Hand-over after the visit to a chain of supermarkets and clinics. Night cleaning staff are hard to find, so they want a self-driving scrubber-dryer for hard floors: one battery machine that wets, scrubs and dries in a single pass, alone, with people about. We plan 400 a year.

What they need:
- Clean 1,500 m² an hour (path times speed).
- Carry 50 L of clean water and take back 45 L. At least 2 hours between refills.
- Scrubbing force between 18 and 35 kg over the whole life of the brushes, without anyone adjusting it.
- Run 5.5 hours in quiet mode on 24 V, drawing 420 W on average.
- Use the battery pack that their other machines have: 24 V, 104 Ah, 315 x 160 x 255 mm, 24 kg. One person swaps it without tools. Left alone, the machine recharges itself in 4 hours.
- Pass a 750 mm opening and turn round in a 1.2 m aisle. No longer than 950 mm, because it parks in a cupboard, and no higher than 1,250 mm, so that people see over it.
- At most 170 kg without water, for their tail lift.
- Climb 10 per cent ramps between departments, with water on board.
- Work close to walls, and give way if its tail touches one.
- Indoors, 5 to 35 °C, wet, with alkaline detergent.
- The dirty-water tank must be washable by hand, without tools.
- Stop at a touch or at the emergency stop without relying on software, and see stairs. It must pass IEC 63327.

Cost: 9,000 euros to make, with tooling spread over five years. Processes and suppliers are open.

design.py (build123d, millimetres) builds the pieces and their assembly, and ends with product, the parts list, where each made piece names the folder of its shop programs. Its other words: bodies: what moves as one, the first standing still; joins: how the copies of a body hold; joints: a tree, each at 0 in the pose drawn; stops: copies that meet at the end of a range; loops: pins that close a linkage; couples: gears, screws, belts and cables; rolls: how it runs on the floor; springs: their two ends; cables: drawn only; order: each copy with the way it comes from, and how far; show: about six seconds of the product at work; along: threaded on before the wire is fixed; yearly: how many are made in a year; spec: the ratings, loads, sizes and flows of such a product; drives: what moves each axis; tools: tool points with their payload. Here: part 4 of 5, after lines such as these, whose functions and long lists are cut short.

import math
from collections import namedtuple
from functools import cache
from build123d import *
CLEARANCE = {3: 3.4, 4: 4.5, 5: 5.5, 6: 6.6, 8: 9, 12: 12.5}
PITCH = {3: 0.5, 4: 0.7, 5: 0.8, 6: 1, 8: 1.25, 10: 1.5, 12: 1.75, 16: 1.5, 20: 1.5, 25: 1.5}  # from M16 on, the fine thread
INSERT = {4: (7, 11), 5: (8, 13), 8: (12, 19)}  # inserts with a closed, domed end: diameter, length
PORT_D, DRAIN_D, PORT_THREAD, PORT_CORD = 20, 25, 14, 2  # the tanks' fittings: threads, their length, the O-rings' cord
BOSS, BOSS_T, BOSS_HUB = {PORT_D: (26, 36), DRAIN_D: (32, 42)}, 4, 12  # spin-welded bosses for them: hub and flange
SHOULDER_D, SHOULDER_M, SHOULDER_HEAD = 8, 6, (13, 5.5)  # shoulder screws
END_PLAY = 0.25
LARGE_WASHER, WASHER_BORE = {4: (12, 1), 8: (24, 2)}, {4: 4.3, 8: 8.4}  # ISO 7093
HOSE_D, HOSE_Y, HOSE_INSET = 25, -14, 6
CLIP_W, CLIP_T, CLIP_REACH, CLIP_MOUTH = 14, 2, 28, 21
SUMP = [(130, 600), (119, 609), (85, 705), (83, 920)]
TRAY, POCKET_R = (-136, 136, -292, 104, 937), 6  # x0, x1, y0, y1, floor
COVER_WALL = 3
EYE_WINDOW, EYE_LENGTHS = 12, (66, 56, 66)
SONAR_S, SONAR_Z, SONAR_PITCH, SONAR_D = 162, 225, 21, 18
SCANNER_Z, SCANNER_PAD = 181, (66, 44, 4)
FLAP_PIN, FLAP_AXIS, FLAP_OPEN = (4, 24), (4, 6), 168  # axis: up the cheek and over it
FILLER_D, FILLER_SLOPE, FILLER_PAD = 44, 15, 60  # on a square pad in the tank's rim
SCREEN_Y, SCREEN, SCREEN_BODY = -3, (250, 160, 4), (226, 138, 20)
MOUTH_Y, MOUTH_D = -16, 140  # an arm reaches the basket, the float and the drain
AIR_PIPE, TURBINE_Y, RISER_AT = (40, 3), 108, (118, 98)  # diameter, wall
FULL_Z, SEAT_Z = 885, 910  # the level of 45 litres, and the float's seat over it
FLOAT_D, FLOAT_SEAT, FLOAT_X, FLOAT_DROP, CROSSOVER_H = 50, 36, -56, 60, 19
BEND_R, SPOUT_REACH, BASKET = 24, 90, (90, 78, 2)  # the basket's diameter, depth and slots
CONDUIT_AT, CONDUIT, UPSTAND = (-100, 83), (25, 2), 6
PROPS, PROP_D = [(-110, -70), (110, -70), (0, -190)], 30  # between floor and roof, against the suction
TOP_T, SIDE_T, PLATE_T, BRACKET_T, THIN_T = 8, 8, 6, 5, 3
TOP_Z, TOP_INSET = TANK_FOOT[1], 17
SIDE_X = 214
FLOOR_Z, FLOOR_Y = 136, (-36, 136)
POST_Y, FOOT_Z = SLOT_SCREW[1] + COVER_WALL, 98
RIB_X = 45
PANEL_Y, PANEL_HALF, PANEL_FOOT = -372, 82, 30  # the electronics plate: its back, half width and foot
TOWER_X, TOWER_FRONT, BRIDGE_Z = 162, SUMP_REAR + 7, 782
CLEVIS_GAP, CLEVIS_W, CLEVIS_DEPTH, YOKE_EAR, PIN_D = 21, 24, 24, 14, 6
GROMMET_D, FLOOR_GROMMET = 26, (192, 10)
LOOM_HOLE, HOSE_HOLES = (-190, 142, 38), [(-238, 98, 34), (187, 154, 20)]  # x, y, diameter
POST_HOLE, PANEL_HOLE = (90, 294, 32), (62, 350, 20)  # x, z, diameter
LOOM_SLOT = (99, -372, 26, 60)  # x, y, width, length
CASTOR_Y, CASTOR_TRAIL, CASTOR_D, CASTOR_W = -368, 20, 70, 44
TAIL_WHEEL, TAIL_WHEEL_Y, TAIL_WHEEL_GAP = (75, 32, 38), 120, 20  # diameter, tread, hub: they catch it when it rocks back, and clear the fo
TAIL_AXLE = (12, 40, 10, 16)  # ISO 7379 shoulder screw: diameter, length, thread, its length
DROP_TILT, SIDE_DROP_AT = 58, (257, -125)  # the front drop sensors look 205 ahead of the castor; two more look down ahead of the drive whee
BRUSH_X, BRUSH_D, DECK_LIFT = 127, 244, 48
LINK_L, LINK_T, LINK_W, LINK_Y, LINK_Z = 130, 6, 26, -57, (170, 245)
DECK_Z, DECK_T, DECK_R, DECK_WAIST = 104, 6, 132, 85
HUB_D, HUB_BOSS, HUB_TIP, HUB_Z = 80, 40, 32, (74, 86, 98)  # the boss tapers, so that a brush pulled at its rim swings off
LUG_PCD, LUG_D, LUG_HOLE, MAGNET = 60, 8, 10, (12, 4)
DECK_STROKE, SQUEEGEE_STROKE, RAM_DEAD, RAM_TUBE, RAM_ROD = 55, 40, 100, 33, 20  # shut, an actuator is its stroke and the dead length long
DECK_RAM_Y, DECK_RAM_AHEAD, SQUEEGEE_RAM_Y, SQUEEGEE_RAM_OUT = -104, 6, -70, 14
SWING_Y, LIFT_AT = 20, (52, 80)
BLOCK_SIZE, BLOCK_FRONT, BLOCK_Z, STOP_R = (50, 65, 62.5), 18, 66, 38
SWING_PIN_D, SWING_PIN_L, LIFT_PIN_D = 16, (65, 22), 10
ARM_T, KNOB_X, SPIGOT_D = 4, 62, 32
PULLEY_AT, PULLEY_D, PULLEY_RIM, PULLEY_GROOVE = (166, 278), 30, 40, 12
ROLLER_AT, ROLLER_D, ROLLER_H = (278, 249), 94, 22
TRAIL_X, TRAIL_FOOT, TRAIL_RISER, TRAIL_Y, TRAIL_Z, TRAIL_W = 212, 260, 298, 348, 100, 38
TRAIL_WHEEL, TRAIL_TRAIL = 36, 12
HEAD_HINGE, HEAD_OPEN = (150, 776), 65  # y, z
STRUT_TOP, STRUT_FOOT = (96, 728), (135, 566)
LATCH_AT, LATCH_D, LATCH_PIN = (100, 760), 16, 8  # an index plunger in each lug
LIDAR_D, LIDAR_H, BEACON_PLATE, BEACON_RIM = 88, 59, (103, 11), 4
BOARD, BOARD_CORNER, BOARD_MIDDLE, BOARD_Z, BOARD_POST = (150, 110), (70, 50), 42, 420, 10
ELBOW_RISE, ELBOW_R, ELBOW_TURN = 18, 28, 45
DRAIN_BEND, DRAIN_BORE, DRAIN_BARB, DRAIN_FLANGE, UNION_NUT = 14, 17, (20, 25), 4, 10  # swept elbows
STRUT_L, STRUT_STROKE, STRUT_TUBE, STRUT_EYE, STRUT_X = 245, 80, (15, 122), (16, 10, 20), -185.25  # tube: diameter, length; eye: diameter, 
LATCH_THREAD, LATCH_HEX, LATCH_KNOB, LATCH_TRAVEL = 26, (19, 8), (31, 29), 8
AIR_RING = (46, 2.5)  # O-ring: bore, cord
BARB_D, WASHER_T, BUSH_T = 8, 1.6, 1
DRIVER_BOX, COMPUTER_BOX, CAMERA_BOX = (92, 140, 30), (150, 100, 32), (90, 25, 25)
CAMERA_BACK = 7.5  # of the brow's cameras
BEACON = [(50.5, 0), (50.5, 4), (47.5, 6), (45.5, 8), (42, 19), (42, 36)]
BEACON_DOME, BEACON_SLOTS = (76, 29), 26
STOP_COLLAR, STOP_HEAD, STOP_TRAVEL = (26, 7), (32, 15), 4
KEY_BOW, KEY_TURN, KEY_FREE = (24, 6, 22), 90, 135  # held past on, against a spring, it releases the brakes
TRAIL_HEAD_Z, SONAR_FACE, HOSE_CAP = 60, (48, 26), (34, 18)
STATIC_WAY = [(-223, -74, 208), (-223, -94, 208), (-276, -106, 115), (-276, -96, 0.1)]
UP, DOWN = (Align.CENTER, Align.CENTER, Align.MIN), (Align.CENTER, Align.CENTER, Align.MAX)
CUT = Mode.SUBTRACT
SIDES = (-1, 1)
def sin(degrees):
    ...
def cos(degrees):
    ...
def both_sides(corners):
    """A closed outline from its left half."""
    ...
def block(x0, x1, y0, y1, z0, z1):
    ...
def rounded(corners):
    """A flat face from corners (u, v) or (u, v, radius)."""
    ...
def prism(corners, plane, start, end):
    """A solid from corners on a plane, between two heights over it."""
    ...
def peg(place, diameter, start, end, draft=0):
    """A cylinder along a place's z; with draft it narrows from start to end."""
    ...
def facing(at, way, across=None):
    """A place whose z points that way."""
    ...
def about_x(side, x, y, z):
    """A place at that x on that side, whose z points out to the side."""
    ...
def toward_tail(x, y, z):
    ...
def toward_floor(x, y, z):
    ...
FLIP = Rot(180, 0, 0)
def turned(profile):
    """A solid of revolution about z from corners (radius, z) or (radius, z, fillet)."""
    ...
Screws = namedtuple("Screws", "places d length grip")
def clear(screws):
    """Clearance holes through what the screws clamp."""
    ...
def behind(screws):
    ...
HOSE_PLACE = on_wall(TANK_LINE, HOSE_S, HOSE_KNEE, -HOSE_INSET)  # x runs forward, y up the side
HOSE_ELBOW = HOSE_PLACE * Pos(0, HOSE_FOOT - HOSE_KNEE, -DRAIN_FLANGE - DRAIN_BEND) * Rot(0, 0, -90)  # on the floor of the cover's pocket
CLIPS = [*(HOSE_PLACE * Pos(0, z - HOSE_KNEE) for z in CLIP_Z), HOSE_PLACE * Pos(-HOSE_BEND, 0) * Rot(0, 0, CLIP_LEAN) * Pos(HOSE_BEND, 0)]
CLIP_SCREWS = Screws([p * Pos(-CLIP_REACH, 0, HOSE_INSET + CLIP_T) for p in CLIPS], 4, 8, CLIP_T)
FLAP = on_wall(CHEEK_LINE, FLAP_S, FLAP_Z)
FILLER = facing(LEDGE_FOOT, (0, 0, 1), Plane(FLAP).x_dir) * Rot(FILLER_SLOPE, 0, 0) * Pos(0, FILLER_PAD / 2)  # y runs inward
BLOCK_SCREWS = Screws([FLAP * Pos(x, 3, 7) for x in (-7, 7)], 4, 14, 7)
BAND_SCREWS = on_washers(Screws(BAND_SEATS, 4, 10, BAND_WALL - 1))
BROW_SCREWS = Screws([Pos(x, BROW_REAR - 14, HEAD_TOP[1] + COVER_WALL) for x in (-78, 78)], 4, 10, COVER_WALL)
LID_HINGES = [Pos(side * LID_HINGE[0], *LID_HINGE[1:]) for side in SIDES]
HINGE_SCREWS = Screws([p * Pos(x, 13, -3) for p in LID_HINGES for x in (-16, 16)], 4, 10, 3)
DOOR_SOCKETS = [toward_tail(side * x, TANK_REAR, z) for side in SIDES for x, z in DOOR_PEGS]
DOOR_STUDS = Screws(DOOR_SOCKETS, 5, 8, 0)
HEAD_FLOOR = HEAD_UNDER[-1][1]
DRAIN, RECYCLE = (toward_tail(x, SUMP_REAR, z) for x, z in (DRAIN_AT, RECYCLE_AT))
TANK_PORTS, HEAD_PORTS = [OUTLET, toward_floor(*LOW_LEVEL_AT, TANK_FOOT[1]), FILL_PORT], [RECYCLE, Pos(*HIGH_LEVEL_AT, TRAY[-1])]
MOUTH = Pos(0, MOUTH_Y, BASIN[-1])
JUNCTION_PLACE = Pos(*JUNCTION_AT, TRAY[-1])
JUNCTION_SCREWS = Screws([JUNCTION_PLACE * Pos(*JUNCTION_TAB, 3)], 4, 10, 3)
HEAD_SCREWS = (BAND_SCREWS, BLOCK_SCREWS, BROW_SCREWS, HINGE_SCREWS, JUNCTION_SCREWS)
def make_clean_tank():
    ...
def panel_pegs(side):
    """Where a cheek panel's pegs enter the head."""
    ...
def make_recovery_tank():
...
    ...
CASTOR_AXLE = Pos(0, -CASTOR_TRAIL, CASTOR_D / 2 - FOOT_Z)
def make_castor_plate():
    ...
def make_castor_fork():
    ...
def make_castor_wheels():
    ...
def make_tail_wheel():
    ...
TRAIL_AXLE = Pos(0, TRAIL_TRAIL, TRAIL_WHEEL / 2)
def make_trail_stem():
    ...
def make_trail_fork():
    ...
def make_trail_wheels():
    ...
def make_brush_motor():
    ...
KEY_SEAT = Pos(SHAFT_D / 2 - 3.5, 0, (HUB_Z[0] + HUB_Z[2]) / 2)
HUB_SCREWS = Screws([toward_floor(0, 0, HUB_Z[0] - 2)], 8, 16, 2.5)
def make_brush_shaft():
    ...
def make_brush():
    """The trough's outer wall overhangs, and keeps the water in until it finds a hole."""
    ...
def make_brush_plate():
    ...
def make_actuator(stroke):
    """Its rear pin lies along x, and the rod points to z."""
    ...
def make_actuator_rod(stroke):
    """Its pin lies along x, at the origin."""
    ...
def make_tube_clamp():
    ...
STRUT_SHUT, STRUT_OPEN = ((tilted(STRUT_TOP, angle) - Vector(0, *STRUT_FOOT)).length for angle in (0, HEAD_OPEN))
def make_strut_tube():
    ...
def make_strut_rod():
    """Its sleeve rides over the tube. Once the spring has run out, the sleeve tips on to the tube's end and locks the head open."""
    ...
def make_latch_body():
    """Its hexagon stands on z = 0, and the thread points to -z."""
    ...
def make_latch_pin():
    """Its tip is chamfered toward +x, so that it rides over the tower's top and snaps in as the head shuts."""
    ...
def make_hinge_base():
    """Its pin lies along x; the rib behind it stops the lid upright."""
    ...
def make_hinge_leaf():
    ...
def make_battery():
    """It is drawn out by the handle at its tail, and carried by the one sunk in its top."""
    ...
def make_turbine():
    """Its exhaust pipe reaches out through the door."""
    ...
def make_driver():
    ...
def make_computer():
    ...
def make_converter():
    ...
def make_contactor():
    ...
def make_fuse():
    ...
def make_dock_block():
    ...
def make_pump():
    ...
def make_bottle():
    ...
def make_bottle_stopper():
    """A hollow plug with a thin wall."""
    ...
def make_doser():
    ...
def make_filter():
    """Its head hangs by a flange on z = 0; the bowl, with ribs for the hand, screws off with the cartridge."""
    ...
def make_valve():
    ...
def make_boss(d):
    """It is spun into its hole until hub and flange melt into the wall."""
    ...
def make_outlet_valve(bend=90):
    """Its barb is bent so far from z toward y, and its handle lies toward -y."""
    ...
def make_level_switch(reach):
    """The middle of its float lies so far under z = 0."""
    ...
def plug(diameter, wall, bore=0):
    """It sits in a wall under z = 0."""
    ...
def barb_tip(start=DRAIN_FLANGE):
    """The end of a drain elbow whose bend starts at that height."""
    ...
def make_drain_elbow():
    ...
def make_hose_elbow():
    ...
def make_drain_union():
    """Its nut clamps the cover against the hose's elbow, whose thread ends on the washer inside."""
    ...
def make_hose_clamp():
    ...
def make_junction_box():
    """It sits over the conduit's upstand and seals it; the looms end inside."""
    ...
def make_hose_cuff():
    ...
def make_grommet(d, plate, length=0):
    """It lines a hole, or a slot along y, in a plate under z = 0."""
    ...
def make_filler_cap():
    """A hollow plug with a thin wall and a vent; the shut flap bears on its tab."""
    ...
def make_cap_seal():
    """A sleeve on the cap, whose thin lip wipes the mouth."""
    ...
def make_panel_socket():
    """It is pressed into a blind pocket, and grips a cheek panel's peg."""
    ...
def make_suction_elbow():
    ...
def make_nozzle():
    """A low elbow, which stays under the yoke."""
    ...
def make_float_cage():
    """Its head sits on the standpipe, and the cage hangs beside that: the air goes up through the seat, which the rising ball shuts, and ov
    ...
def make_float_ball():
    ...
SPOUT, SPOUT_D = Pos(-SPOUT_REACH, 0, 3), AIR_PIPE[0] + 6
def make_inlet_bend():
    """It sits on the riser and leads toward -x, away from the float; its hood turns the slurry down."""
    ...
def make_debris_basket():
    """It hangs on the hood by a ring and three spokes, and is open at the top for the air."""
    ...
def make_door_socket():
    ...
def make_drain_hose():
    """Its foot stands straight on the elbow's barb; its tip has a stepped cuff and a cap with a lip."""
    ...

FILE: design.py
def make_hose_clip():
    """It lies in the groove and opens outward, so the hose pulls out by hand."""
    r, half = HOSE_D / 2, CLIP_MOUTH / 2
    waist = math.sqrt(r * r - half * half)
    with BuildPart() as clip:
        with BuildSketch(Plane.XZ):
            Circle(r + CLIP_T)
            with Locations((-CLIP_REACH - 7, HOSE_INSET)):
                Rectangle(CLIP_REACH, CLIP_T, align=Align.MIN)
            Circle(r, mode=CUT)
            add(rounded(both_sides([(half, 0), (half, waist), (half + 10, waist + 17)])), mode=CUT)
        extrude(amount=CLIP_W / 2, both=True)
        add(clear(within(CLIPS[0], CLIP_SCREWS, 1)), mode=CUT)
    return clip.part


def make_static_wire():
    eye = STATIC_SCREWS.places[0]
    with BuildPart() as wire:
        with BuildLine() as way:
            FilletPolyline(*STATIC_WAY, radius=12)
        with BuildSketch(Plane(STATIC_WAY[0], z_dir=(0, -1, 0))):
            Circle(0.95)
        sweep(path=way.line)
        add(eye * prism([(5, -5, 4), (5, 5, 4), (-5, 5, 3), (-13, 2), (-13, -2), (-5, -5, 3)], Plane.XY, -STATIC_SCREWS.grip, 0))
        add(clear(STATIC_SCREWS), mode=CUT)
    return wire.part


DROP_EYE, SIDE_EYE = Pos(0, -22, -20) * Rot(180 - DROP_TILT, 0, 0) * Pos(0, 0, 8), Pos(0, -17, 20)


def drop_sensor(eye, *neck):
    """A tab on z = 0, and a head that looks along the eye's z."""
    solids = [casing((16, 18, DROP_SCREWS.grip), 0, 2, (0, -2)), eye * casing((18, 16, 16), -16, 2), *neck]
    return unit(solids, hollows=[peg(Pos(), CLEARANCE[DROP_SCREWS.d], -1, 3), peg(eye, 8, -1, 1)])


def make_drop_sensor():
    return drop_sensor(DROP_EYE, block(-7, 7, -21, -9, -18, DROP_SCREWS.grip))


def make_side_sensor():
    return drop_sensor(SIDE_EYE, block(-7, 7, -23, -10, 0, 5))


def eyes(pitch, z, d=5):
    return [ring(d + 2, d, z - 0.6, z + 1).moved(Pos(side * pitch / 2, 0)) for side in SIDES]


def make_front_camera():
    return unit([casing(CAMERA_BOX, 0, 8)], *TAPS["camera"], hollows=eyes(34, CAMERA_BOX[2], 7))


def make_brow_camera(length):
    """Its face stands in a window of the brow."""
    with BuildPart() as camera:
        with BuildSketch(Plane.XY.offset(-COVER_WALL)):
            SlotOverall(length - 0.3, EYE_WINDOW - 0.3)
        extrude(amount=COVER_WALL - 0.5)
        for size, depth in (((length - 24, EYE_WINDOW + 3), 3), ((length - 8, EYE_WINDOW - 2), CAMERA_BACK - COVER_WALL)):
            with BuildSketch(Plane.XY.offset(-COVER_WALL)):
                SlotOverall(*size)
            extrude(amount=-depth)
        add(eyes(0.55 * length, -0.5), mode=CUT)
    return camera.part


def make_scanner():
    return unit([casing((62, 38, 8)), block(-24, 24, 9, 19, 0, 46)], *TAPS["scanner"])


def make_scanner_dome():
    return unit([turned([(0, -18), (16, -18, 4), (18, 0), (0, 0)])])


def make_sonar():
    with BuildPart() as sonar:
        with BuildSketch():
            SlotOverall(*SONAR_FACE)
        extrude(amount=2)
        with BuildSketch(Plane.XY.offset(2)):
            SlotOverall(SONAR_FACE[0] - 3, SONAR_FACE[1] - 3)
            SlotOverall(SONAR_FACE[0] - 5, SONAR_FACE[1] - 5, mode=CUT)
        extrude(amount=-0.8, mode=CUT)  # seam between bezel and face
        with Locations(*((side * SONAR_PITCH / 2, 0) for side in SIDES)):
            Cylinder(SONAR_D / 2 - 1, 14, align=DOWN)
            add(plug(SONAR_D, COVER_WALL + 0.5))
        add(eyes(SONAR_PITCH, 2, SONAR_D - 3), mode=CUT)
    return sonar.part


def make_lidar():
    return unit([peg(Pos(), LIDAR_D, 0, LIDAR_H)], *TAPS["lidar"])


def make_beacon_base():
    with BuildPart() as base:
        add(unit([turned([(0, 0), *BEACON, (0, BEACON[-1][1])])], *TAPS["beacon"]))
        with Locations((0, 0, 14.5)), PolarLocations(45, BEACON_SLOTS):
            Box(10, 4, 7, mode=CUT)  # the buzzer sounds through these
    return base.part


def make_beacon_dome():
    d, h = BEACON_DOME
    return unit([turned([(0, 0), (d / 2, 0), (d / 2 - 1, h - 4, 19), (0, h)])])


def make_screen():
    return unit([casing(SCREEN, 0, 5.5), casing(SCREEN_BODY, -SCREEN_BODY[2])], *TAPS["screen"])


def panel_device(collar, height):
    """The body of a 22 mm panel device, with a bore for what the hand moves."""
    return unit([peg(Pos(), collar, 0, height), peg(Pos(), 22, -14, 0), casing((15, 15, 24), -38, 1)], hollows=[peg(Pos(), 14.1, -10, height + 1)])


def make_stop_switch():
    return panel_device(*STOP_COLLAR)


def make_stop_button():
    (d, h), (collar, low) = STOP_HEAD, STOP_COLLAR
    stem = STOP_TRAVEL - 10
    return unit([turned([(0, stem), (7, stem), (7, low + STOP_TRAVEL), (collar / 2 + 0.3, low + STOP_TRAVEL), (collar / 2 + 0.3, low), (d / 2 - 1.5, low), (d / 2, low + h, 1), (0, low + h)])])


def make_key_switch():
    return panel_device(28, 3)


def make_key_barrel():
    w, t, h = KEY_BOW
    bow = prism(both_sides([(5, 7), (w / 2, 12, 4), (w / 2, 7 + h, 6)]), Plane.YZ, -t / 2, t / 2)
    return unit([peg(Pos(), 14, -10, 7), bow])


def make_panel_nut():
    return unit([ring(29, 22, 0, 6)])


# ---------------------------------------------------------------- where the remaining pieces stand

def aimed(start, end):
    """A place at a point (x, y, z) whose z points to another, and whose x lies across the robot."""
    return facing(start, Vector(end) - Vector(start))


DECK_RAM_ENDS = (0, DECK_RAM_Y, PIN_Z), (0, DECK_Y - DECK_RAM_AHEAD, YOKE_Z + YOKE_EAR)
DECK_RAM = aimed(*DECK_RAM_ENDS)
DECK_RAM_L = (Vector(DECK_RAM_ENDS[1]) - Vector(DECK_RAM_ENDS[0])).length
SQUEEGEE_RAM = toward_tail(0, SQUEEGEE_RAM_Y, PIN_Z)
RAM_RODS = [DECK_RAM * Pos(0, 0, DECK_RAM_L), SQUEEGEE_RAM * Pos(0, 0, RAM_DEAD + SQUEEGEE_STROKE + SQUEEGEE_RAM_OUT)]
CLEVISES = [Pos(DECK_RAM_ENDS[0]), Pos(0, SQUEEGEE_RAM_Y, PIN_Z), Pos(DECK_RAM_ENDS[1]) * FLIP]
EARS = [Pos(side * (CLEVIS_GAP + THIN_T) / 2, 0) for side in SIDES]
FORK_GRIP, ARM_GRIP = CLEVIS_GAP + 2 * THIN_T + 0.4, BLOCK_SIZE[0] + 2 * (BUSH_T + END_PLAY + ARM_T) + 0.4
CLEVIS_PINS = [about_x(1, FORK_GRIP / 2, *tuple(p.position)[1:]) for p in (*CLEVISES, Pos(0, *PULLEY_AT))]
LIFT_PIN = about_x(1, ARM_GRIP / 2, *LIFT_AT)
LINKS = [Plane((side * (LINK_X + LINK_T / 2) - LINK_T / 2, LINK_Y, z), (0, -cos(LINK_ANGLE), sin(LINK_ANGLE)), (1, 0, 0)).location for side in SIDES for z in LINK_Z]
LINK_BUSHES = [p * FLIP * Pos(0, 0, PIVOT_L - BUSH_T - END_PLAY) for pair in zip(FRAME_PIVOTS.places, YOKE_PIVOTS.places) for p in pair]
LUG_BUSHES = [p * FLIP * Pos(0, 0, PIVOT_L - BUSH_T - END_PLAY) for p in HEAD_PIVOTS.places]
SWING_BUSHES = [SWIVEL * Pos(0, 0, BLOCK_SIZE[2]), SWIVEL * FLIP]
LIFT_BUSHES = [about_x(side, BLOCK_SIZE[0] / 2, *LIFT_AT) for side in SIDES]
STRUT = aimed((STRUT_X, *STRUT_TOP), (STRUT_X, *STRUT_FOOT))
TRAILS = [RAISED * Pos(side * TRAIL_X, TRAIL_Y) for side in SIDES]
OUTLET_VALVE, LEVEL_SWITCH, FILL_SWITCH, RECYCLING_OUTLET, FULL_SWITCH, DRAIN_ELBOW = FITTINGS = [p * Pos(0, 0, BOSS_T) for p in (*TANK_PORTS, *HEAD_PORTS, DRAIN)]
DRAIN_UNION = HOSE_ELBOW * Pos(0, 0, -COVER_WALL) * FLIP * Rot(0, 0, -90)
FLOAT_CAGE, INLET_BEND = Pos(0, TURBINE_Y, SEAT_Z), Pos(*RISER_AT, FULL_Z) * Rot(0, 0, 90)
FLOAT_BALL = FLOAT_CAGE * Pos(FLOAT_X, 0, -FLOAT_DROP)
SUCTION_ELBOW = RAISED * SPIGOT * Rot(0, 0, -ELBOW_TURN)
GROMMETS = {  # their sizes, their places, and the plates that they sit in
    "Grommet": ((GROMMET_D, PLATE_T), [Pos(*FLOOR_GROMMET, FLOOR_Z), toward_tail(0, POST_Y + PLATE_T, SCANNER_Z), Pos(*CONDUIT_AT, BRIDGE_Z)], ["Floor plate", "Castor post", "Bridge"]),
    "Post grommet": ((POST_HOLE[2], PLATE_T), [toward_tail(side * POST_HOLE[0], POST_Y + PLATE_T, POST_HOLE[1]) for side in SIDES], ["Castor post"] * 2),
    "Panel grommet": ((PANEL_HOLE[2], THIN_T), [toward_tail(side * PANEL_HOLE[0], PANEL_Y, PANEL_HOLE[1]) for side in SIDES], ["Electronics plate"] * 2),
    "Loom grommet": ((LOOM_HOLE[2], TOP_T), [Pos(*LOOM_HOLE[:2], TOP_Z)], ["Top plate"]),
    "Slot grommet": ((LOOM_SLOT[2], TOP_T, LOOM_SLOT[3]), [Pos(side * LOOM_SLOT[0], LOOM_SLOT[1], TOP_Z) for side in SIDES], ["Top plate"] * 2)}
PORT_SEALS = [p * Pos(0, 0, 0.4 * PORT_CORD) for p in FITTINGS]
LATCH_WAY = (0, HEAD_HINGE[1] - LATCH_AT[1], LATCH_AT[0] - HEAD_HINGE[0])  # the way the latches move as the head shuts
LATCHES = [facing((side * (TOWER_X + PLATE_T + 0.5 + LATCH_THREAD), *LATCH_AT), (side, 0, 0), LATCH_WAY) for side in SIDES]
TAIL_HUBS = [p * Pos(0, 0, TAIL_AXLE[1] / 2) for p in TAIL_WHEELS]
PANEL_NUTS = [p * Pos(0, 0, -COVER_WALL) * FLIP for p in (KEY_SWITCH, STOP_BUTTON)]
LIGHT_BOARDS = [p * Pos(0, 0, LENS_SCREWS.places[0].position.Z) for p in LIGHTS]


def carried(screws, *places):
    """A set of screws on each of some placed pieces."""
    return screws._replace(places=[place * p for place in places for p in screws.places])


def joined(*sets):
    return sets[0]._replace(places=[p for screws in sets for p in screws.places])


CAP, BUTTON, SUNK, PAN, SHOULDER = "ISO4762", "ISO7380", "ISO10642", "TAPPING", "shoulder"
SCREWS = {
    "Wheel screw": (CAP, WHEEL_SCREWS), "Castor screw": (CAP, CASTOR_SCREWS), "Tank bolt": (CAP, TANK_BOLTS), "Rail screw": (SUNK, RAIL_SCREWS),
    "Clamp screw": (CAP, CLAMP_SCREWS), "Bracket screw": (BUTTON, joined(DROP_SCREWS, CONVERTER_SCREWS, SIDE_SENSOR_SCREWS)), "Driver screw": (BUTTON, DRIVER_SCREWS),
    "Unit screw": (BUTTON, joined(FOOT_SCREWS, POWER_SCREWS)), "Plate screw": (BUTTON, joined(COMPUTER_SCREWS, DOCK_SCREWS, STATIC_SCREWS)),
    "Sensor screw": (BUTTON, joined(CAMERA_SCREWS, FUNNEL_SCREWS, SCANNER_SCREWS)), "Board screw": (BUTTON, BOARD_SCREWS), "Turbine screw": (BUTTON, TURBINE_SCREWS),
    "Front screw": (BUTTON, FRONT_SCREWS), "Slot screw": (BUTTON, SLOT_SCREWS), "Cover screw": (SUNK, joined(SKIRT_SCREWS, arch_screws(-1), arch_screws(1))),
    "Battery stop": (CAP, BATTERY_STOPS), "Bottle screw": (BUTTON, BOTTLE_SCREWS), "Filter screw": (BUTTON, FILTER_SCREWS),
    "Clip screw": (BUTTON, CLIP_SCREWS), "Link pivot": (SHOULDER, FRAME_PIVOTS), "Yoke pivot": (SHOULDER, YOKE_PIVOTS), "Deck guide": (SHOULDER, GUIDES),
    "Motor screw": (CAP, MOTOR_SCREWS), "Skirt screw": (BUTTON, RIM_SCREWS), "Hub screw": (BUTTON, carried(HUB_SCREWS, *BRUSHES)),
    "Stop screw": (CAP, carried(STOP_SCREW, SWIVEL)), "Strap screw": (BUTTON, carried(joined(FRONT_STRAP_SCREWS, REAR_STRAP_SCREWS), RAISED)),
    "Trail screw": (CAP, carried(TRAIL_SCREWS, RAISED)), "Roller pin": (SHOULDER, carried(ROLLER_PINS, RAISED)),
    "Head pivot": (SHOULDER, HEAD_PIVOTS), "Head stop": (SHOULDER, HEAD_STOP), "Panel screw": (CAP, PANEL_SCREWS),
    "Strut top pin": (SHOULDER, STRUT_TOP_PIN), "Strut foot pin": (SHOULDER, STRUT_FOOT_PIN), "Lug screw": (CAP, LUG_SCREWS),
    "Band screw": (BUTTON, BAND_SCREWS), "Block screw": (CAP, BLOCK_SCREWS), "Top screw": (BUTTON, joined(BROW_SCREWS, HINGE_SCREWS, JUNCTION_SCREWS, LIDAR_SCREWS)),
    "Lens screw": (PAN, carried(LENS_SCREWS, *LIGHTS)), "Brow screw": (PAN, BROW_JOINS), "Turret screw": (SUNK, on_seat(PLATE_SCREWS)),
    "Beacon screw": (CAP, on_seat(BEACON_SCREWS)), "Screen screw": (BUTTON, SCREEN_SCREWS), "Leaf screw": (SUNK, LEAF_SCREWS)}
INSERTS = {name: Screws([p for screws in sets for p in behind(screws)], sets[0].d, INSERT[sets[0].d][1], 0)
           for name, sets in {"Tank insert": [TANK_BOLTS], "Clip insert": [CLIP_SCREWS], "Door insert": [DOOR_STUDS], "Lug insert": [LUG_SCREWS], "Head insert": HEAD_SCREWS}.items()}
FASTENERS = {name: screws for name, (_, screws) in SCREWS.items()} | INSERTS


def fitted(name):
    """All copies of a screw or an insert, placed."""
    places, d, length, grip = FASTENERS[name]
    if name in INSERTS:
        return at_each(places, make_insert(d))
    return at_each(places, make_shoulder_screw(grip, length - grip) if SCREWS[name][0] == SHOULDER else make_screw(SCREWS[name][0], d, length))


def washers(screws):
    outside, thickness = LARGE_WASHER[screws.d]
    return at_each([p * Pos(0, 0, -thickness) for p in screws.places], pipe(outside, (outside - WASHER_BORE[screws.d]) / 2, thickness))


def grommets(name):
    size, places, _ = GROMMETS[name]
    return at_each(places, make_grommet(*size))


def at_each(places, piece):
    return [place * piece for place in places]


if __name__ == "__main__":
    assembly = Compound(children=[
        Pos() * make_top_plate(),  # Top plate-1
        *at_each([Pos(-SIDE_X - SIDE_T, 0), Pos(SIDE_X, 0)], make_side_plate()),  # Side plate
        Pos() * make_floor_plate(),  # Floor plate-1
        Pos() * make_castor_post(),  # Castor post-1
        *at_each([Pos(side * RIB_X, 0) for side in SIDES], make_castor_rib()),  # Castor rib
        Pos() * make_hanger_left(),  # Hanger left-1
        Pos() * make_hanger_right(),  # Hanger right-1
        Pos() * make_tail_plate(),  # Tail plate-1
        *at_each([fork * p for fork in CLEVISES[:2] for p in EARS], make_actuator_ear()),  # Actuator ear
        *at_each([CLEVISES[2] * p for p in EARS], make_yoke_ear()),  # Yoke ear
        *at_each([Pos(0, *PULLEY_AT) * p for p in EARS], make_pulley_ear()),  # Pulley ear
        Pos() * make_electronics_plate(),  # Electronics plate-1
        *at_each([Pos(-TOWER_X - PLATE_T, 0), Pos(TOWER_X, 0)], make_tower_side()),  # Tower side

        Pos() * make_bridge(),  # Bridge-1
        *grommets("Grommet"),  # Grommet
        *grommets("Post grommet"),  # Post grommet
        *grommets("Panel grommet"),  # Panel grommet
        *grommets("Loom grommet"),  # Loom grommet
        *grommets("Slot grommet"),  # Slot grommet
        *at_each(WHEELS, make_wheel_stator()),  # Wheel stator
        *at_each(WHEELS, make_wheel_rotor()),  # Wheel rotor
        *at_each(WHEELS, make_tyre()),  # Tyre
        *fitted("Wheel screw"),  # Wheel screw
        CASTOR * make_castor_plate(),  # Castor plate-1
        CASTOR * make_castor_fork(),  # Castor fork-1
        CASTOR * CASTOR_AXLE * BARREL * make_castor_wheels(),  # Castor wheels-1
        *fitted("Castor screw"),  # Castor screw
        *at_each(TAIL_HUBS, make_tail_wheel()),  # Tail wheel
        *at_each(TAIL_AXLES.places, make_shoulder_screw(TAIL_AXLE[1], TAIL_AXLE[3], TAIL_AXLE[0], TAIL_AXLE[2], (18, 8))),  # Tail axle
        *at_each([p * FLIP * Pos(0, 0, SIDE_T) for p in TAIL_WHEELS], make_nut(TAIL_AXLES.d, 16, 5)),  # Tail nut
        *at_each(DROP_SENSORS, make_drop_sensor()),  # Drop sensor
        *at_each(SIDE_SENSORS, make_side_sensor()),  # Side drop sensor
        Pos() * make_static_wire(),  # Static wire-1
        *at_each(PUMPS, make_pump()),  # Pump
        *at_each(BOTTLES, make_bottle()),  # Additive bottle
        *at_each([p * BOTTLE_NECK for p in BOTTLES], make_bottle_stopper()),  # Bottle stopper
        *at_each(DOSERS, make_doser()),  # Dosing pump
        FILTER * make_filter(),  # Recycling filter-1
        *fitted("Filter screw"),  # Filter screw
        *fitted("Bottle screw"),  # Bottle screw
        VALVE * make_valve(),  # Solenoid valve-1
        DRIVERS[0] * make_driver(),  # Brush driver-1
        DRIVERS[1] * make_driver(),  # Wheel driver-1
        CONVERTER * make_converter(),  # Converter-1
        DOCK * make_dock_block(),  # Dock block-1
        COMPUTER * make_computer(),  # Computer-1
        CAMERA * make_front_camera(),  # Front camera-1
        FUNNEL * make_camera_funnel(),  # Camera funnel-1
        *at_each(BOARD_POSTS.places, make_standoff(BOARD_POSTS, 5.5, BOARD_POST)),  # Board post
        BOARD_PLACE * make_controller_board(),  # Controller board-1
        *at_each(COVER_POSTS.places, make_standoff(COVER_POSTS, 8, COVER_POST)),  # Cover post
        *at_each([p * FLIP * Pos(0, 0, THIN_T) for p in COVER_POSTS.places], make_nut(COVER_POSTS.d, 8, 2.5)),  # Post nut
        *at_each([p * FLIP * Pos(0, 0, THIN_T) for p in behind(PANEL_SCREWS)], make_clinch_nut()),  # Clinch nut
        *fitted("Panel screw"),  # Panel screw
        TURBINE * make_turbine(),  # Vacuum turbine-1
        CONTACTOR * make_contactor(),  # Contactor-1
        FUSE * make_fuse(),  # Main fuse-1
        toward_floor(*RISER_AT, BRIDGE_UNDER) * make_hose_cuff(),  # Hose cuff-1
        *at_each([Pos(x, y, BRIDGE_Z) for x, y in ((0, TURBINE_Y), RISER_AT)], make_air_gasket()),  # Air gasket
        *at_each(RAILS, make_battery_rail()),  # Battery rail
        BATTERY_PLACE * make_battery(),  # Battery-1
        *at_each(BATTERY_SCREWS.places, make_thumb_screw()),  # Thumb screw
        *fitted("Rail screw"),  # Rail screw
        *fitted("Battery stop"),  # Battery stop
        *fitted("Bracket screw"),  # Bracket screw
        *fitted("Driver screw"),  # Driver screw
        *fitted("Unit screw"),  # Unit screw
        *fitted("Plate screw"),  # Plate screw
        *fitted("Sensor screw"),  # Sensor screw
        *fitted("Board screw"),  # Board screw
        *fitted("Turbine screw"),  # Turbine screw
        DECK_RAM * make_actuator(DECK_STROKE),  # Actuator-1
        RAM_RODS[0] * make_actuator_rod(DECK_STROKE),  # Actuator rod-1
        SQUEEGEE_RAM * make_actuator(SQUEEGEE_STROKE),  # Squeegee actuator-1
        RAM_RODS[1] * make_actuator_rod(SQUEEGEE_STROKE),  # Squeegee actuator rod-1
        *at_each(CLEVIS_PINS, make_clevis_pin(PIN_D, FORK_GRIP, 5, 0.7)),  # Clevis pin
        *at_each([p * Pos(0, 0, -FORK_GRIP - 0.72) for p in CLEVIS_PINS], make_e_clip(5, 11, 0.7)),  # Pin clip
        *at_each([RAM_CLAMP, RAM_CLAMP * FLIP], make_tube_clamp()),  # Tube clamp
        *fitted("Clamp screw"),  # Clamp screw
        Pos(0, *PULLEY_AT) * BARREL * make_pulley(),  # Pulley-1
        *at_each(LINKS, make_link()),  # Link
        *at_each(LINK_BUSHES, make_bush(SHOULDER_D, 7.5, 15)),  # Link bush
        *fitted("Link pivot"),  # Link pivot
        *fitted("Yoke pivot"),  # Yoke pivot
        Pos() * make_deck_yoke(),  # Deck yoke-1
        Pos() * make_deck_plate(),  # Deck plate-1
        *fitted("Deck guide"),  # Deck guide
        *at_each([p * FLIP * Pos(0, 0, DECK_T) for p in behind(GUIDES)], make_nut(GUIDES.d, 10, 3)),  # Guide nut
        *at_each(behind(GUIDES), make_deck_spring()),  # Deck spring
        Pos() * make_splash_skirt(),  # Splash skirt-1
        *fitted("Skirt screw"),  # Skirt screw
        *at_each(NOZZLES.places, make_nozzle()),  # Nozzle
        *at_each(MOTOR_SEATS, make_brush_motor()),  # Brush motor
        *fitted("Motor screw"),  # Motor screw
        *at_each(BRUSHES, make_brush_shaft()),  # Brush shaft
        *at_each([p * KEY_SEAT for p in BRUSHES], make_key()),  # Shaft key
        *at_each(BRUSHES, make_brush_hub()),  # Brush hub
        *at_each([p * lug * Pos(0, 0, -12) for p in BRUSHES for lug in HUB_LUGS], make_spring_pin(LUG_D, 20, 1.5)),  # Drive lug
        *at_each([p * seat * FLIP for p in BRUSHES for seat in HUB_MAGNETS], make_magnet()),  # Hub magnet
        *at_each([p * Pos(0, 0, HUB_Z[0] - 2) for p in BRUSHES], pipe(24, 7.8, 2)),  # Hub washer
        *fitted("Hub screw"),  # Hub screw
        *at_each(BRUSHES, make_brush()),  # Brush
        *at_each(BRUSHES, make_brush_plate()),  # Brush plate
        SWIVEL * make_swivel_block(),  # Swivel block-1
        *at_each(SWING_BUSHES, make_bush(SWING_PIN_D, 17, 24)),  # Swing bush
        *at_each(LIFT_BUSHES, make_bush(LIFT_PIN_D, 10, 18)),  # Lift bush
        *fitted("Stop screw"),  # Stop screw
        toward_floor(0, SWING_Y, FLOOR_Z - PLATE_T - SWING_PIN_L[0]) * make_shoulder_screw(*SWING_PIN_L, SWING_PIN_D, 12, (24, 11)),  # Swing pin-1
        Pos(0, SWING_Y, FLOOR_Z) * make_nut(12, 18, 10.8, 3.6),  # Swing nut-1
        LIFT_PIN * make_clevis_pin(LIFT_PIN_D, ARM_GRIP, 8, 1),  # Lift pin-1
        LIFT_PIN * Pos(0, 0, -ARM_GRIP - 1.02) * make_e_clip(8, 16, 1),  # Lift clip-1
        RAISED * make_squeegee_arm(),  # Squeegee arm-1
        RAISED * EYE_BOLT.places[0] * Rot(0, 0, 90) * make_eye_bolt(),  # Eye bolt-1
        RAISED * EYE_BOLT.places[0] * FLIP * Pos(0, 0, ARM_T) * make_nut(EYE_BOLT.d, 10, 5.2, 1.8),  # Eye nut-1
        RAISED * make_squeegee_beam(),  # Squeegee beam-1
        *at_each(carried(ARM_KNOBS, RAISED).places, make_star_knob(ARM_KNOBS.length)),  # Squeegee knob
        SUCTION_ELBOW * make_suction_elbow(),  # Suction elbow-1
        RAISED * make_front_blade(),  # Front blade-1
        RAISED * make_rear_blade(),  # Rear blade-1
        RAISED * make_front_strap(),  # Front strap-1
        RAISED * make_rear_strap(),  # Rear strap-1
        *fitted("Strap screw"),  # Strap screw
        *at_each([RAISED * p * Pos(0, 0, WASHER_T) for p in ROLLERS], make_wall_roller()),  # Wall roller
        *at_each([RAISED * p * Pos(0, 0, z) for p in ROLLERS for z in (0, WASHER_T + ROLLER_H - 0.6)], pipe(16, 3.8, WASHER_T)),  # Roller washer
        *fitted("Roller pin"),  # Roller pin
        *at_each([RAISED * Pos(side * TRAIL_X, 0) for side in SIDES], make_trail_bracket()),  # Trail bracket
        *fitted("Trail screw"),  # Trail screw
        *at_each(TRAILS, make_trail_stem()),  # Trail stem
        *at_each(TRAILS, make_trail_fork()),  # Trail fork
        *at_each([p * TRAIL_AXLE * BARREL for p in TRAILS], make_trail_wheels()),  # Trail wheels
        *at_each([p * Pos(0, 0, TRAIL_Z - ARM_T - 4) for p in TRAILS], make_nut(8, 13, 4)),  # Trail nut
        *at_each([p * Pos(0, 0, TRAIL_Z) for p in TRAILS], make_star_knob()),  # Trail knob
        Pos() * make_clean_tank(),  # Clean tank-1
        *fitted("Tank insert"),  # Tank insert
        *washers(TANK_BOLTS),  # Tank washer
        *fitted("Tank bolt"),  # Tank bolt
        *at_each(TANK_PORTS + HEAD_PORTS, make_boss(PORT_D)),  # Tank boss
        DRAIN * make_boss(DRAIN_D),  # Drain boss-1
        OUTLET_VALVE * make_outlet_valve(),  # Outlet valve-1
        RECYCLING_OUTLET * make_outlet_valve(bend=0),  # Recycling outlet-1
        LEVEL_SWITCH * make_level_switch(41),  # Level switch-1
        FILL_SWITCH * make_level_switch(33),  # Fill switch-1
        FULL_SWITCH * make_level_switch(TRAY[-1] + BOSS_T - FULL_Z),  # Full switch-1
        *at_each(PORT_SEALS[:-1], make_o_ring(PORT_D, PORT_CORD)),  # Port seal
        PORT_SEALS[-1] * make_o_ring(DRAIN_D, PORT_CORD),  # Drain seal-1
        TURBINE * Pos(0, 0, 0.3 * AIR_RING[1]) * make_o_ring(*AIR_RING),  # Air seal-1
        FILLER * make_filler_cap(),  # Filler cap-1
        *fitted("Door insert"),  # Door insert
        *at_each(DOOR_SOCKETS, make_door_socket()),  # Door socket
        Pos() * make_battery_door(),  # Battery door-1
        HOSE_PLACE * make_drain_hose(),  # Drain hose-1
        HOSE_ELBOW * make_hose_elbow(),  # Hose elbow-1
        HOSE_ELBOW * barb_tip() * make_hose_clamp(),  # Hose clamp-1
        DRAIN_UNION * make_drain_union(),  # Drain union-1
        *at_each(CLIPS, make_hose_clip()),  # Hose clip
        *fitted("Clip insert"),  # Clip insert
        *fitted("Clip screw"),  # Clip screw
        Pos() * make_front_cover(),  # Front cover-1
        Pos() * make_bumper(),  # Bumper-1
        SCANNER * make_scanner(),  # Scanner-1
        SCANNER * Pos(0, 9, 27) * Rot(-90, 0, 0) * make_scanner_dome(),  # Scanner dome-1
        *at_each(SONARS, make_sonar()),  # Sonar
        Pos() * make_arch_cover_left(),  # Arch cover left-1
        Pos() * make_arch_cover_right(),  # Arch cover right-1
        *fitted("Front screw"),  # Front screw
        *fitted("Slot screw"),  # Slot screw
        *fitted("Cover screw"),  # Cover screw
        Pos() * make_recovery_tank(),  # Recovery tank-1
        *fitted("Head insert"),  # Head insert
        *fitted("Lug insert"),  # Lug insert
        Pos() * make_head_lug_left(),  # Head lug left-1
        Pos() * make_head_lug_right(),  # Head lug right-1
        *fitted("Lug screw"),  # Lug screw
        *at_each(LUG_BUSHES, make_bush(SHOULDER_D, 7.5, 15)),  # Lug bush
        *fitted("Head pivot"),  # Head pivot
        *fitted("Head stop"),  # Head stop
        *at_each(LATCHES, make_latch_body()),  # Latch body
        *at_each(LATCHES, make_latch_pin()),  # Latch pin
        *at_each([about_x(side, LUG_X + PLATE_T, *LATCH_AT) for side in SIDES], make_nut(LATCH_D, 24, 8)),  # Latch nut
        STRUT * Rot(0, -90, 0) * make_strut_tube(),  # Gas spring tube-1
        STRUT * Rot(0, -90, 0) * Pos(STRUT_SHUT - STRUT_L, 0) * make_strut_rod(),  # Gas spring rod-1
        *fitted("Strut top pin"),  # Strut top pin
        *fitted("Strut foot pin"),  # Strut foot pin
        behind(STRUT_TOP_PIN)[0] * pipe(14, 2.9, 5),  # Top spacer-1
        behind(STRUT_FOOT_PIN)[0] * pipe(14, 2.9, 12),  # Foot spacer-1
        Pos(*RISER_AT, HEAD_FLOOR) * make_suction_riser(),  # Suction riser-1
        Pos(*CONDUIT_AT, HEAD_FLOOR) * make_conduit(),  # Conduit-1
        Pos(0, TURBINE_Y, HEAD_FLOOR) * make_standpipe(),  # Standpipe-1
        *at_each([Pos(*at, SUMP[0][1]) for at in PROPS], make_tank_prop()),  # Tank prop
        FLOAT_CAGE * make_float_cage(),  # Float cage-1
        FLOAT_BALL * make_float_ball(),  # Float ball-1
        INLET_BEND * make_inlet_bend(),  # Inlet bend-1
        INLET_BEND * SPOUT * make_debris_basket(),  # Debris basket-1
        DRAIN_ELBOW * make_drain_elbow(),  # Drain elbow-1
        JUNCTION_PLACE * make_junction_box(),  # Junction box-1
        MOUTH * make_tank_cap(),  # Tank cap-1
        MOUTH * make_cap_seal(),  # Cap seal-1
        Pos() * make_band(),  # Band-1
        *washers(BAND_SCREWS),  # Band washer
        *fitted("Band screw"),  # Band screw
        *at_each(LIGHTS, make_light_lens()),  # Light lens
        *at_each(LIGHT_BOARDS, make_light_board()),  # Light board
        *fitted("Lens screw"),  # Lens screw
        *at_each(panel_pegs(-1) + panel_pegs(1), make_panel_socket()),  # Panel socket
        Pos() * make_cheek_panel_left(),  # Cheek panel left-1
        Pos() * make_cheek_panel_right(),  # Cheek panel right-1
        FLAP * make_flap_block(),  # Flap block-1
        *fitted("Block screw"),  # Block screw
        FLAP * make_fill_flap(),  # Fill flap-1
        *at_each([FLAP * p for p in FLAP_PINS], make_spring_pin(*FLAP_PIN, 0.5)),  # Flap pin
        Pos() * make_brow(),  # Brow-1
        Pos() * make_brow_cap(),  # Brow cap-1
        *fitted("Brow screw"),  # Brow screw
        *at_each(BROW_EYES[::2], make_brow_camera(EYE_LENGTHS[0])),  # Side camera
        BROW_EYES[1] * make_brow_camera(EYE_LENGTHS[1]),  # Chin camera-1
        TURRET * make_lidar(),  # Lidar-1
        BEACON_SEAT * make_beacon_plate(),  # Beacon plate-1
        *fitted("Turret screw"),  # Turret screw
        BEACON_PLACE * make_beacon_base(),  # Beacon base-1
        BEACON_PLACE * Pos(0, 0, BEACON[-1][1]) * make_beacon_dome(),  # Beacon dome-1
        *fitted("Beacon screw"),  # Beacon screw
        *fitted("Top screw"),  # Top screw
        *at_each(LID_HINGES, make_hinge_base()),  # Hinge base
        *at_each(LID_HINGES, make_hinge_leaf()),  # Hinge leaf
        Pos() * make_lid(),  # Lid-1
        *fitted("Leaf screw"),  # Leaf screw
        SCREEN_PLACE * make_screen(),  # Touch screen-1
        *fitted("Screen screw"),  # Screen screw
        KEY_SWITCH * make_key_switch(),  # Key switch-1
        KEY_SWITCH * make_key_barrel(),  # Key-1
        STOP_BUTTON * make_stop_switch(),  # Stop switch-1
        STOP_BUTTON * make_stop_button(),  # Stop button-1
        *at_each(PANEL_NUTS, make_panel_nut()),  # Panel nut
    ])


# ---------------------------------------------------------------- the product

X, Y, Z = [1, 0, 0], [0, 1, 0], [0, 0, 1]
RIGHT, FRONT, BELOW = [-1, 0, 0], [0, -1, 0], [0, 0, -1]
BLUE, GREY, BLACK, ORANGE, POWDER = "#a9b8d0 plastic", "#6c6e72 plastic", "black plastic", "#e8791e plastic", "black paint"
STEEL, STAINLESS, ZINC, DARK = "mild steel S235", "stainless steel A2", "zinc steel", "blackened steel"


def xyz(thing):
    return [round(v, 3) for v in getattr(thing, "position", thing)]


def way(place):
    return [round(v, 5) for v in Plane(place).z_dir]


def copies(name, *numbers):
    """Copies by their numbers; all of them for a screw or an insert."""
    return [f"{name}-{n}" for n in numbers or range(1, len(FASTENERS[name].places) + 1)]


def ones(*names):
    return [f"{name}-1" for name in names]


def twos(*names):
    return [f"{name}-{n}" for name in names for n in (1, 2)]


def made(name, material, finish, **more):
    return {name: {"folder": name.lower().replace(" ", "_"), "material": material, "finish": finish, **more}}


def thread(d, start, end, male=False, pitch=None):
    return {"male": male, "d": d, "pitch": pitch or PITCH[d], "from": xyz(start), "to": xyz(end)}


def along_z(d, start, end, male=False, pitch=None):
    return thread(d, (0, 0, start), (0, 0, end), male, pitch)


def taps(*screw_sets):
    return [thread(screws.d, p, p * Pos(0, 0, -reach(screws))) for screws in screw_sets for p in behind(screws)]


def bought(name, what, material, finish, grams, threads=None, **more):
    return {name: {"bought": what, "material": material, "finish": finish, "grams": grams, **({"threads": threads} if threads else {}), **more}}


def screw_entry(name):
    standard, (_, d, length, grip) = SCREWS[name]
    if standard == SHOULDER:
        return bought(name, f"precision shoulder screw {SHOULDER_D} x {grip}, thread M{d} x {length - grip}", STAINLESS, "stainless steel", round(6 + 0.4 * grip), [along_z(d, -grip, -length, True)])
    return {name: {"bought": f"{standard} {d}x{length}" if standard == PAN else f"{standard} M{d}x{length}", "material": STAINLESS, "finish": DARK}}


def insert_entry(name):
    d = INSERTS[name].d
    outside, length = INSERT[d]
    return bought(name, f"knurled closed-end mould-in insert M{d}, {outside} x {length}", "brass", "brass", round(0.0045 * outside ** 2 * length, 1), [along_z(d, 0, 3 - length)])


def bush_entry(name, bore, length, flange):
    return bought(name, f"flanged plain bush {bore} x {bore + 2} x {length}, flange {flange}, plastic", "filled pa6 with solid lubricant", "dark grey plastic", round(bore * length / 130, 1))


HUB_MOTOR = "brushless hub motor 24 V 300 W, 200 x 42 polyurethane tyre, with encoder and holding brake"
GEAR_MOTOR = "brush gear motor 24 V 300 W, 180 rpm, 20 mm keyed shaft"
ACTUATOR = "electric linear actuator 24 V, 1500 N, 6 mm/s, stroke {}, with potentiometer and end switches"
BRUSH_UNIT = f"disc brush {BRUSH_D} with nylon bristles and a steel drive plate"
CASTOR_UNIT = f"low twin-wheel plate castor {CASTOR_D}, 150 kg"
TRAIL_UNIT = f"twin-wheel stem castor {TRAIL_WHEEL}, M8 x 47, 25 kg"
GAS_SPRING = f"gas spring with eyes 6/15, stroke {STRUT_STROKE}, length {STRUT_L}, 300 N, with a sleeve that locks it when run out"
LATCH_UNIT = f"index plunger M{LATCH_D}x1.5, pin {LATCH_PIN}, travel {LATCH_TRAVEL}, with chamfered pin and rest position"
TORQUE_HINGE = "torque hinge 48 x 41 with 90 degree stop and slotted base, 1.5 N m, for M4"
SCANNER_UNIT = "2D lidar 12 V 2 W, 270 degrees, Ethernet"
BEACON_UNIT = "LED beacon with buzzer, 100 mm, red, 24 V 3 W"
STOP_UNIT = "low emergency stop button 22 mm, 32 mm head, twist release, 2 NC 3 A"
KEY_UNIT = "short panel key switch 22 mm, 3 positions, the last one sprung, 3 contacts 3 A"
FLOAT_UNIT = f"float shut-off with a {FLOAT_D} mm ball, for {AIR_PIPE[0]} mm pipe"
PANEL_THREAD = [along_z(22, -1, -14, True, 1.5)]
PORT_MALE, DRAIN_MALE = ([along_z(d, 0, -PORT_THREAD, True)] for d in (PORT_D, DRAIN_D))
WELDED = ["Top plate", "Side plate", "Floor plate", "Castor post", "Castor rib", "Hanger left", "Hanger right", "Tail plate", "Actuator ear", "Pulley ear", "Tower side", "Bridge"]

PIECES = [
    *(made(name, STEEL, POWDER) for name in (*WELDED, "Electronics plate", "Deck yoke", "Yoke ear", "Link", "Head lug left", "Head lug right", "Squeegee arm")),
    made("Clean tank", "HDPE", BLUE), made("Recovery tank", "HDPE", GREY), *(made(name, "HDPE", BLACK) for name in ("Suction riser", "Standpipe", "Conduit", "Tank prop")),
    *(made(name, "ABS", GREY) for name in ("Front cover", "Arch cover left", "Arch cover right", "Brow", "Brow cap", "Lid")),
    *(made(name, "ABS", BLUE) for name in ("Battery door", "Cheek panel left", "Cheek panel right")),
    made("Band", "ABS", BLACK), made("Camera funnel", "ABS", BLACK), made("Fill flap", "PA6", ORANGE), made("Light lens", "PC", "#d8ecf6 plastic"),
    made("Tank cap", "PP", BLACK), made("Splash skirt", "rubber EPDM", "black rubber"), made("Air gasket", "foam", "black rubber"),
    made("Front blade", "rubber NBR", "black rubber"), made("Rear blade", "rubber NBR", ORANGE),
    *(made(name, "stainless steel 304", "stainless steel") for name in ("Front strap", "Rear strap", "Trail bracket")),
    made("Deck spring", "stainless steel 304", "stainless steel"),
    made("Deck plate", "aluminium 5052-H32", POWDER), made("Squeegee beam", "aluminium A356", POWDER),
    *(made(name, "aluminium 6061-T6", POWDER) for name in ("Brush hub", "Swivel block")),  # masked at their fits
    made("Beacon plate", "aluminium 6061-T6", "aluminium"),
    *(made(name, "acetal (POM)", BLACK) for name in ("Flap block", "Battery rail", "Pulley")), made("Wall roller", "acetal (POM)", "#b4b4b4 plastic"),
    made("Controller board", "FR4", "green plastic"), made("Light board", "FR4", "white plastic"),
    *map(screw_entry, SCREWS), *map(insert_entry, INSERTS),
    bush_entry("Link bush", SHOULDER_D, 7.5, 15), bush_entry("Lug bush", SHOULDER_D, 7.5, 15), bush_entry("Swing bush", SWING_PIN_D, 17, 24), bush_entry("Lift bush", LIFT_PIN_D, 10, 18),

    *({name: {"bought": what}} for name, what in {
        "Pin clip": "DIN6799 5", "Lift clip": "DIN6799 8", "Swing nut": "ISO7040 M12", "Trail nut": "ISO4035 M8", "Roller washer": "ISO7089 M8",
        "Tail nut": "ISO4035 M10", "Post nut": "ISO4035 M5", "Guide nut": "ISO4035 M6", "Eye nut": "ISO7040 M6", "Latch nut": f"ISO4035 M{LATCH_D}x1.5", "Clinch nut": "CLINCH M5",
        "Hub magnet": "MAGNET {}x{}".format(*MAGNET)}.items()),
    *({name: {"bought": "ORING {}x{}".format(*size), "material": "rubber NBR"}} for name, size in (("Port seal", (PORT_D, PORT_CORD)), ("Drain seal", (DRAIN_D, PORT_CORD)), ("Air seal", AIR_RING))),
    bought("Drive lug", f"slotted spring pin ISO 8752 {LUG_D} x 20, stainless", STAINLESS, "stainless steel", 4.5),
    bought("Flap pin", "slotted spring pin ISO 13337 {} x {}, stainless".format(*FLAP_PIN), STAINLESS, "stainless steel", 1),
    bought("Tail axle", "precision shoulder screw {} x {}, thread M{} x {}".format(*TAIL_AXLE), "alloy steel 12.9", DARK, 58, [along_z(TAIL_AXLES.d, -TAIL_AXLES.grip, -TAIL_AXLES.length, True)]),
    bought("Tail wheel", "anti-tip wheel {} x {}, hub {}, bore 12, rubber on nylon, 50 kg".format(*TAIL_WHEEL), "pa6", "#707173 rubber", 123),
    bought("Latch body", LATCH_UNIT, STEEL, ZINC, 35, [along_z(LATCH_D, -1, -LATCH_THREAD, True)]), bought("Latch pin", LATCH_UNIT, "steel pin, blackened, with a pa6 knob", BLACK, 35),
    bought("Clevis pin", "grooved clevis pin 6 x 31", "steel C45", ZINC, 8),
    bought("Swing pin", "precision shoulder screw {} x {}, thread M12 x {}".format(SWING_PIN_D, *SWING_PIN_L), "alloy steel 12.9", DARK, 155, [along_z(12, -SWING_PIN_L[0], -sum(SWING_PIN_L), True)]),
    bought("Lift pin", "grooved clevis pin 10 x 65", "stainless steel", "stainless steel", 42),
    *(bought(name, "large or penny washer ISO7093 M8, 24 x 2, zinc steel", STEEL, ZINC, 6) for name in ("Hub washer", "Tank washer")),
    bought("Band washer", "large or penny washer ISO7093 M4, 12 x 1, blackened stainless", STAINLESS, DARK, 0.8),
    bought("Top spacer", "nylon spacer 8.2 x 14 x 5", "pa6", BLACK, 0.6), bought("Foot spacer", "nylon spacer 8.2 x 14 x 12", "pa6", BLACK, 1.4),
    bought("Shaft key", "round-ended parallel key 6 x 6 x 20", "steel C45", "steel", 5),
    bought("Board post", "male-female hexagon standoff M3 x 10 + 3, 5.5 across flats, brass", "brass", "brass", 2, [along_z(3, 0, -3, True), along_z(3, BOARD_POST, BOARD_POST - 6.6)]),
    bought("Cover post", f"male-female hexagon standoff M5 x {COVER_POST} + 8, 8 across flats, brass", "brass", "brass", 20, [along_z(5, 0, -8, True), along_z(5, COVER_POST, COVER_POST - 11)]),
    bought("Thumb screw", "knurled thumb screw M6 x 20", STEEL, ZINC, 18, [along_z(6, 0, -BATTERY_SCREWS.length, True)]),
    bought("Eye bolt", "eye bolt M6, 75 kg, stainless A2", STAINLESS, "stainless steel", 45, [along_z(6, 0, -EYE_BOLT.length, True)]),
    bought("Squeegee knob", "star knob 40, M8x16 stud, DIN 6336", "pa6, glass-filled", BLACK, 29, [along_z(8, 0, -ARM_KNOBS.length, True)]),
    bought("Trail knob", "star knob 40, M8 tapped through, DIN 6336", "pa6, glass-filled", BLACK, 22, [along_z(8, 0, 26)]),
    bought("Tube clamp", "half of a 33 mm tube clamp", "PP", BLACK, 9),
    bought("Wheel stator", HUB_MOTOR, "steel and copper", DARK, 3900, taps(*TAPS["wheel"])), bought("Wheel rotor", HUB_MOTOR, "steel and aluminium", "#77787a paint", 2300),
    bought("Tyre", HUB_MOTOR, "polyurethane", "#707173 rubber", 520),
    bought("Castor plate", CASTOR_UNIT, STEEL, ZINC, 220), bought("Castor fork", CASTOR_UNIT, STEEL, POWDER, 320), bought("Castor wheels", CASTOR_UNIT, "pa6", BLACK, 260),
    bought("Trail stem", TRAIL_UNIT, STEEL, ZINC, 42, [along_z(8, TRAIL_HEAD_Z + 5, TRAIL_Z + 12, True)]), bought("Trail fork", TRAIL_UNIT, "pa6", BLACK, 14), bought("Trail wheels", TRAIL_UNIT, "pa6", BLACK, 22),
    bought("Brush motor", GEAR_MOTOR, "steel and aluminium", POWDER, 5400, taps(*TAPS["motor"])), bought("Brush shaft", GEAR_MOTOR, "steel C45", "steel", 210, taps(HUB_SCREWS)),
    bought("Brush", BRUSH_UNIT, "PP and nylon", BLACK, 780), bought("Brush plate", BRUSH_UNIT, STEEL, ZINC, 84),
    *(entry for name, stroke, grams in (("Actuator", DECK_STROKE, 700), ("Squeegee actuator", SQUEEGEE_STROKE, 670)) for entry in (
        bought(name, ACTUATOR.format(stroke), "aluminium and zinc", "aluminium", grams), bought(f"{name} rod", ACTUATOR.format(stroke), "stainless steel", "chrome", 80 + 2 * stroke))),
    bought("Gas spring tube", GAS_SPRING, STEEL, POWDER, 85), bought("Gas spring rod", GAS_SPRING, "steel C35", "chrome", 90),
    bought("Hinge base", TORQUE_HINGE, "zinc die-cast", POWDER, 32), bought("Hinge leaf", TORQUE_HINGE, "zinc die-cast", POWDER, 21, taps(*TAPS["leaf"])),
    bought("Battery", "LiFePO4 battery pack 24 V 104 Ah with protection board, thermistor and a charge port fused at 40 A, 315 x 160 x 255", "steel", POWDER, 24000),
    bought("Main fuse", "fuse block 32 V with a bolt-down fuse of 100 A and two blade fuses of 10 A", "pa6", BLACK, 110, taps(*TAPS["fuse"])),
    bought("Contactor", "DC contactor 100 A with mirror contact, coil 24 V 4 W", "pa6", BLACK, 380, taps(*TAPS["contactor"])),
    bought("Wheel driver", "two-channel servo driver 24 V, 2 x 40 A peak, with brake outputs and a hard-wired release input for them, safe torque off, CAN", "aluminium", "aluminium", 750, taps(*TAPS["driver"])),
    bought("Brush driver", "three-channel motor driver 24 V, 3 x 40 A peak, with safe torque off, CAN", "aluminium", "aluminium", 750, taps(*TAPS["driver"])),
    bought("Converter", "sealed DC converter 24 V to 12 V 120 W, with remote on/off", "aluminium", "aluminium", 260),
    bought("Computer", "fanless computer 12 V 30 W with inertial sensor, 4G and Wi-Fi", "aluminium", "aluminium", 900, taps(*TAPS["computer"])),
    bought("Dock block", "docking block with two 30 A charging contacts and valved fill and drain ports", "pa6", BLACK, 240),
    bought("Vacuum turbine", "bypass vacuum turbine 24 V 500 W, 18 kPa, with tangential exhaust pipe", "steel", ZINC, 2600, taps(*TAPS["turbine"])),
    bought("Pump", "diaphragm pump 24 V 25 W, 2 L/min", "steel and PP", BLACK, 650, taps(*TAPS["pump"])),
    bought("Dosing pump", "peristaltic dosing pump 24 V 5 W", "steel and PP", "white plastic", 160, taps(*TAPS["doser"])),
    bought("Additive bottle", "translucent dosing tank 1 L with bottom outlet", "HDPE", "white plastic", 125),
    bought("Bottle stopper", "vented hollow stopper 30 mm with knob", "rubber EPDM", "black rubber", 12),
    bought("Recycling filter", "cartridge filter with 80 and 50 micron stages", "PP", "blue plastic", 420),
    bought("Solenoid valve", "solenoid valve 24 V 5 W, normally closed, on a manifold with three inlets and two outlets", "PP and brass", BLACK, 190, taps(*TAPS["valve"])),
    *(bought(name, f"spin-weld boss M{d} x 1.5", "HDPE", BLACK, d / 3.5, [along_z(d, BOSS_T, -BOSS_HUB)]) for name, d in (("Tank boss", PORT_D), ("Drain boss", DRAIN_D))),
    *(bought(name, f"{form} ball valve M{PORT_D} x 1.5 with strainer, 8 mm barb", "PP", BLACK, 30, PORT_MALE) for name, form in (("Outlet valve", "angle"), ("Recycling outlet", "straight"))),
    *(bought(name, f"float level switch 24 V 0.5 A, M{PORT_D} x 1.5, fitted from {side}", "PP", "white plastic", 16, PORT_MALE)
      for name, side in (("Level switch", "below"), ("Fill switch", "the side"), ("Full switch", "above"))),
    bought("Float cage", FLOAT_UNIT, "PP", "white plastic", 50), bought("Float ball", FLOAT_UNIT, "PP, hollow", "white plastic", 24),
    bought("Inlet bend", f"inlet bend with hood, for {AIR_PIPE[0]} mm pipe", "PP", BLACK, 45),
    bought("Debris basket", "clip-on strainer basket {} x {}, slots {} mm".format(*BASKET), "PP", "white plastic", 32),
    bought("Cap seal", f"lip seal ring for a {MOUTH_D} mm bore", "rubber EPDM", "black rubber", 12),
    bought("Junction box", "sealed junction box with pipe entry and USB hub, 12 V 5 W", "ABS", BLACK, 30),
    bought("Drain elbow", f"swept hose elbow M{DRAIN_D} x 1.5, barb for 19 mm hose", "PP", BLACK, 14, DRAIN_MALE),
    bought("Hose elbow", f"swept bulkhead elbow M{DRAIN_D} x 1.5, barb for 19 mm hose", "PP", BLACK, 14, [along_z(DRAIN_D, -1, 2 - COVER_WALL - UNION_NUT, True)]),
    bought("Drain union", f"swept hose elbow with union nut M{DRAIN_D} x 1.5 and washer, barb for 19 mm hose", "PP", BLACK, 12, [along_z(DRAIN_D, 0, UNION_NUT - 2)]),
    bought("Hose clamp", f"stepless ear clamp {HOSE_D} x 7", "stainless steel", "stainless steel", 3, flexible=True), bought("Hose cuff", "bulkhead cuff for 38 mm suction hose", "PP", BLACK, 11),
    bought("Suction elbow", "elbow for 38 mm suction hose, 32 mm spigot", "PP", BLACK, 42), bought("Filler cap", f"vented hollow plug {FILLER_D} mm with pull tab", "rubber EPDM", "black rubber", 10),
    bought("Nozzle", "elbow hose barb 8 mm, M10", "brass", "brass", 15, [along_z(10, 0, -NOZZLES.length, True)]),
    bought("Door socket", "rubber socket for a 12 mm peg, on a bonded M5 stud", "rubber EPDM", "black rubber", 7, [along_z(DOOR_STUDS.d, 0, -DOOR_STUDS.length, True)]),
    bought("Panel socket", "closed push-in rubber socket for a 4 mm peg", "rubber EPDM", "black rubber", 0.6),
    bought("Drain hose", "drain hose 19 x 25 with cuff and cap", "rubber EPDM", "black rubber", 140),
    *(bought(name, f"open grommet for {' x '.join(map(str, size[::2]))} mm in {size[1]} mm plate", "rubber EPDM", "black rubber", round(sum(size) / 10)) for name, (size, _, _) in GROMMETS.items()),
    bought("Hose clip", "open snap clip for 25 mm hose", "pa6", BLACK, 2),
    bought("Static wire", "static discharge wire with ring terminal", "stainless steel", DARK, 6, flexible=True),
    bought("Bumper", "safety edge 27 x 11 with two NC contact chains, self-adhesive, 24 V 0.1 A", "rubber EPDM", "black rubber", 160),
    *(bought(name, "infrared distance sensor 5 V 0.3 W, on a bracket", "ABS", BLACK, 12) for name in ("Drop sensor", "Side drop sensor")), bought("Sonar", "twin ultrasonic sensor 5 V 0.3 W", "ABS", "#b4b6ba plastic", 22),
    bought("Scanner", SCANNER_UNIT, "aluminium", POWDER, 130, taps(*TAPS["scanner"])), bought("Scanner dome", SCANNER_UNIT, "PC", "#1c2490 plastic", 20),
    bought("Front camera", "depth camera 90 x 25 x 25, USB 5 V 2 W", "aluminium", POWDER, 75, taps(*TAPS["camera"])),
    bought("Side camera", "depth camera module 66 mm, USB 5 V 2 W", "aluminium", POWDER, 22), bought("Chin camera", "depth camera module 56 mm, USB 5 V 2 W", "aluminium", POWDER, 20),
    bought("Lidar", "3D lidar 12 V 8 W, 360 degrees, Ethernet", "aluminium", POWDER, 480, taps(*TAPS["lidar"])),
    bought("Beacon base", BEACON_UNIT, "ABS with brass bushes", GREY, 170, taps(*TAPS["beacon"])), bought("Beacon dome", BEACON_UNIT, "PC", "#e01010 plastic", 40),
    bought("Touch screen", "touch screen 10.1 inch, 12 V 6 W", "glass", BLACK, 720, taps(*TAPS["screen"])),
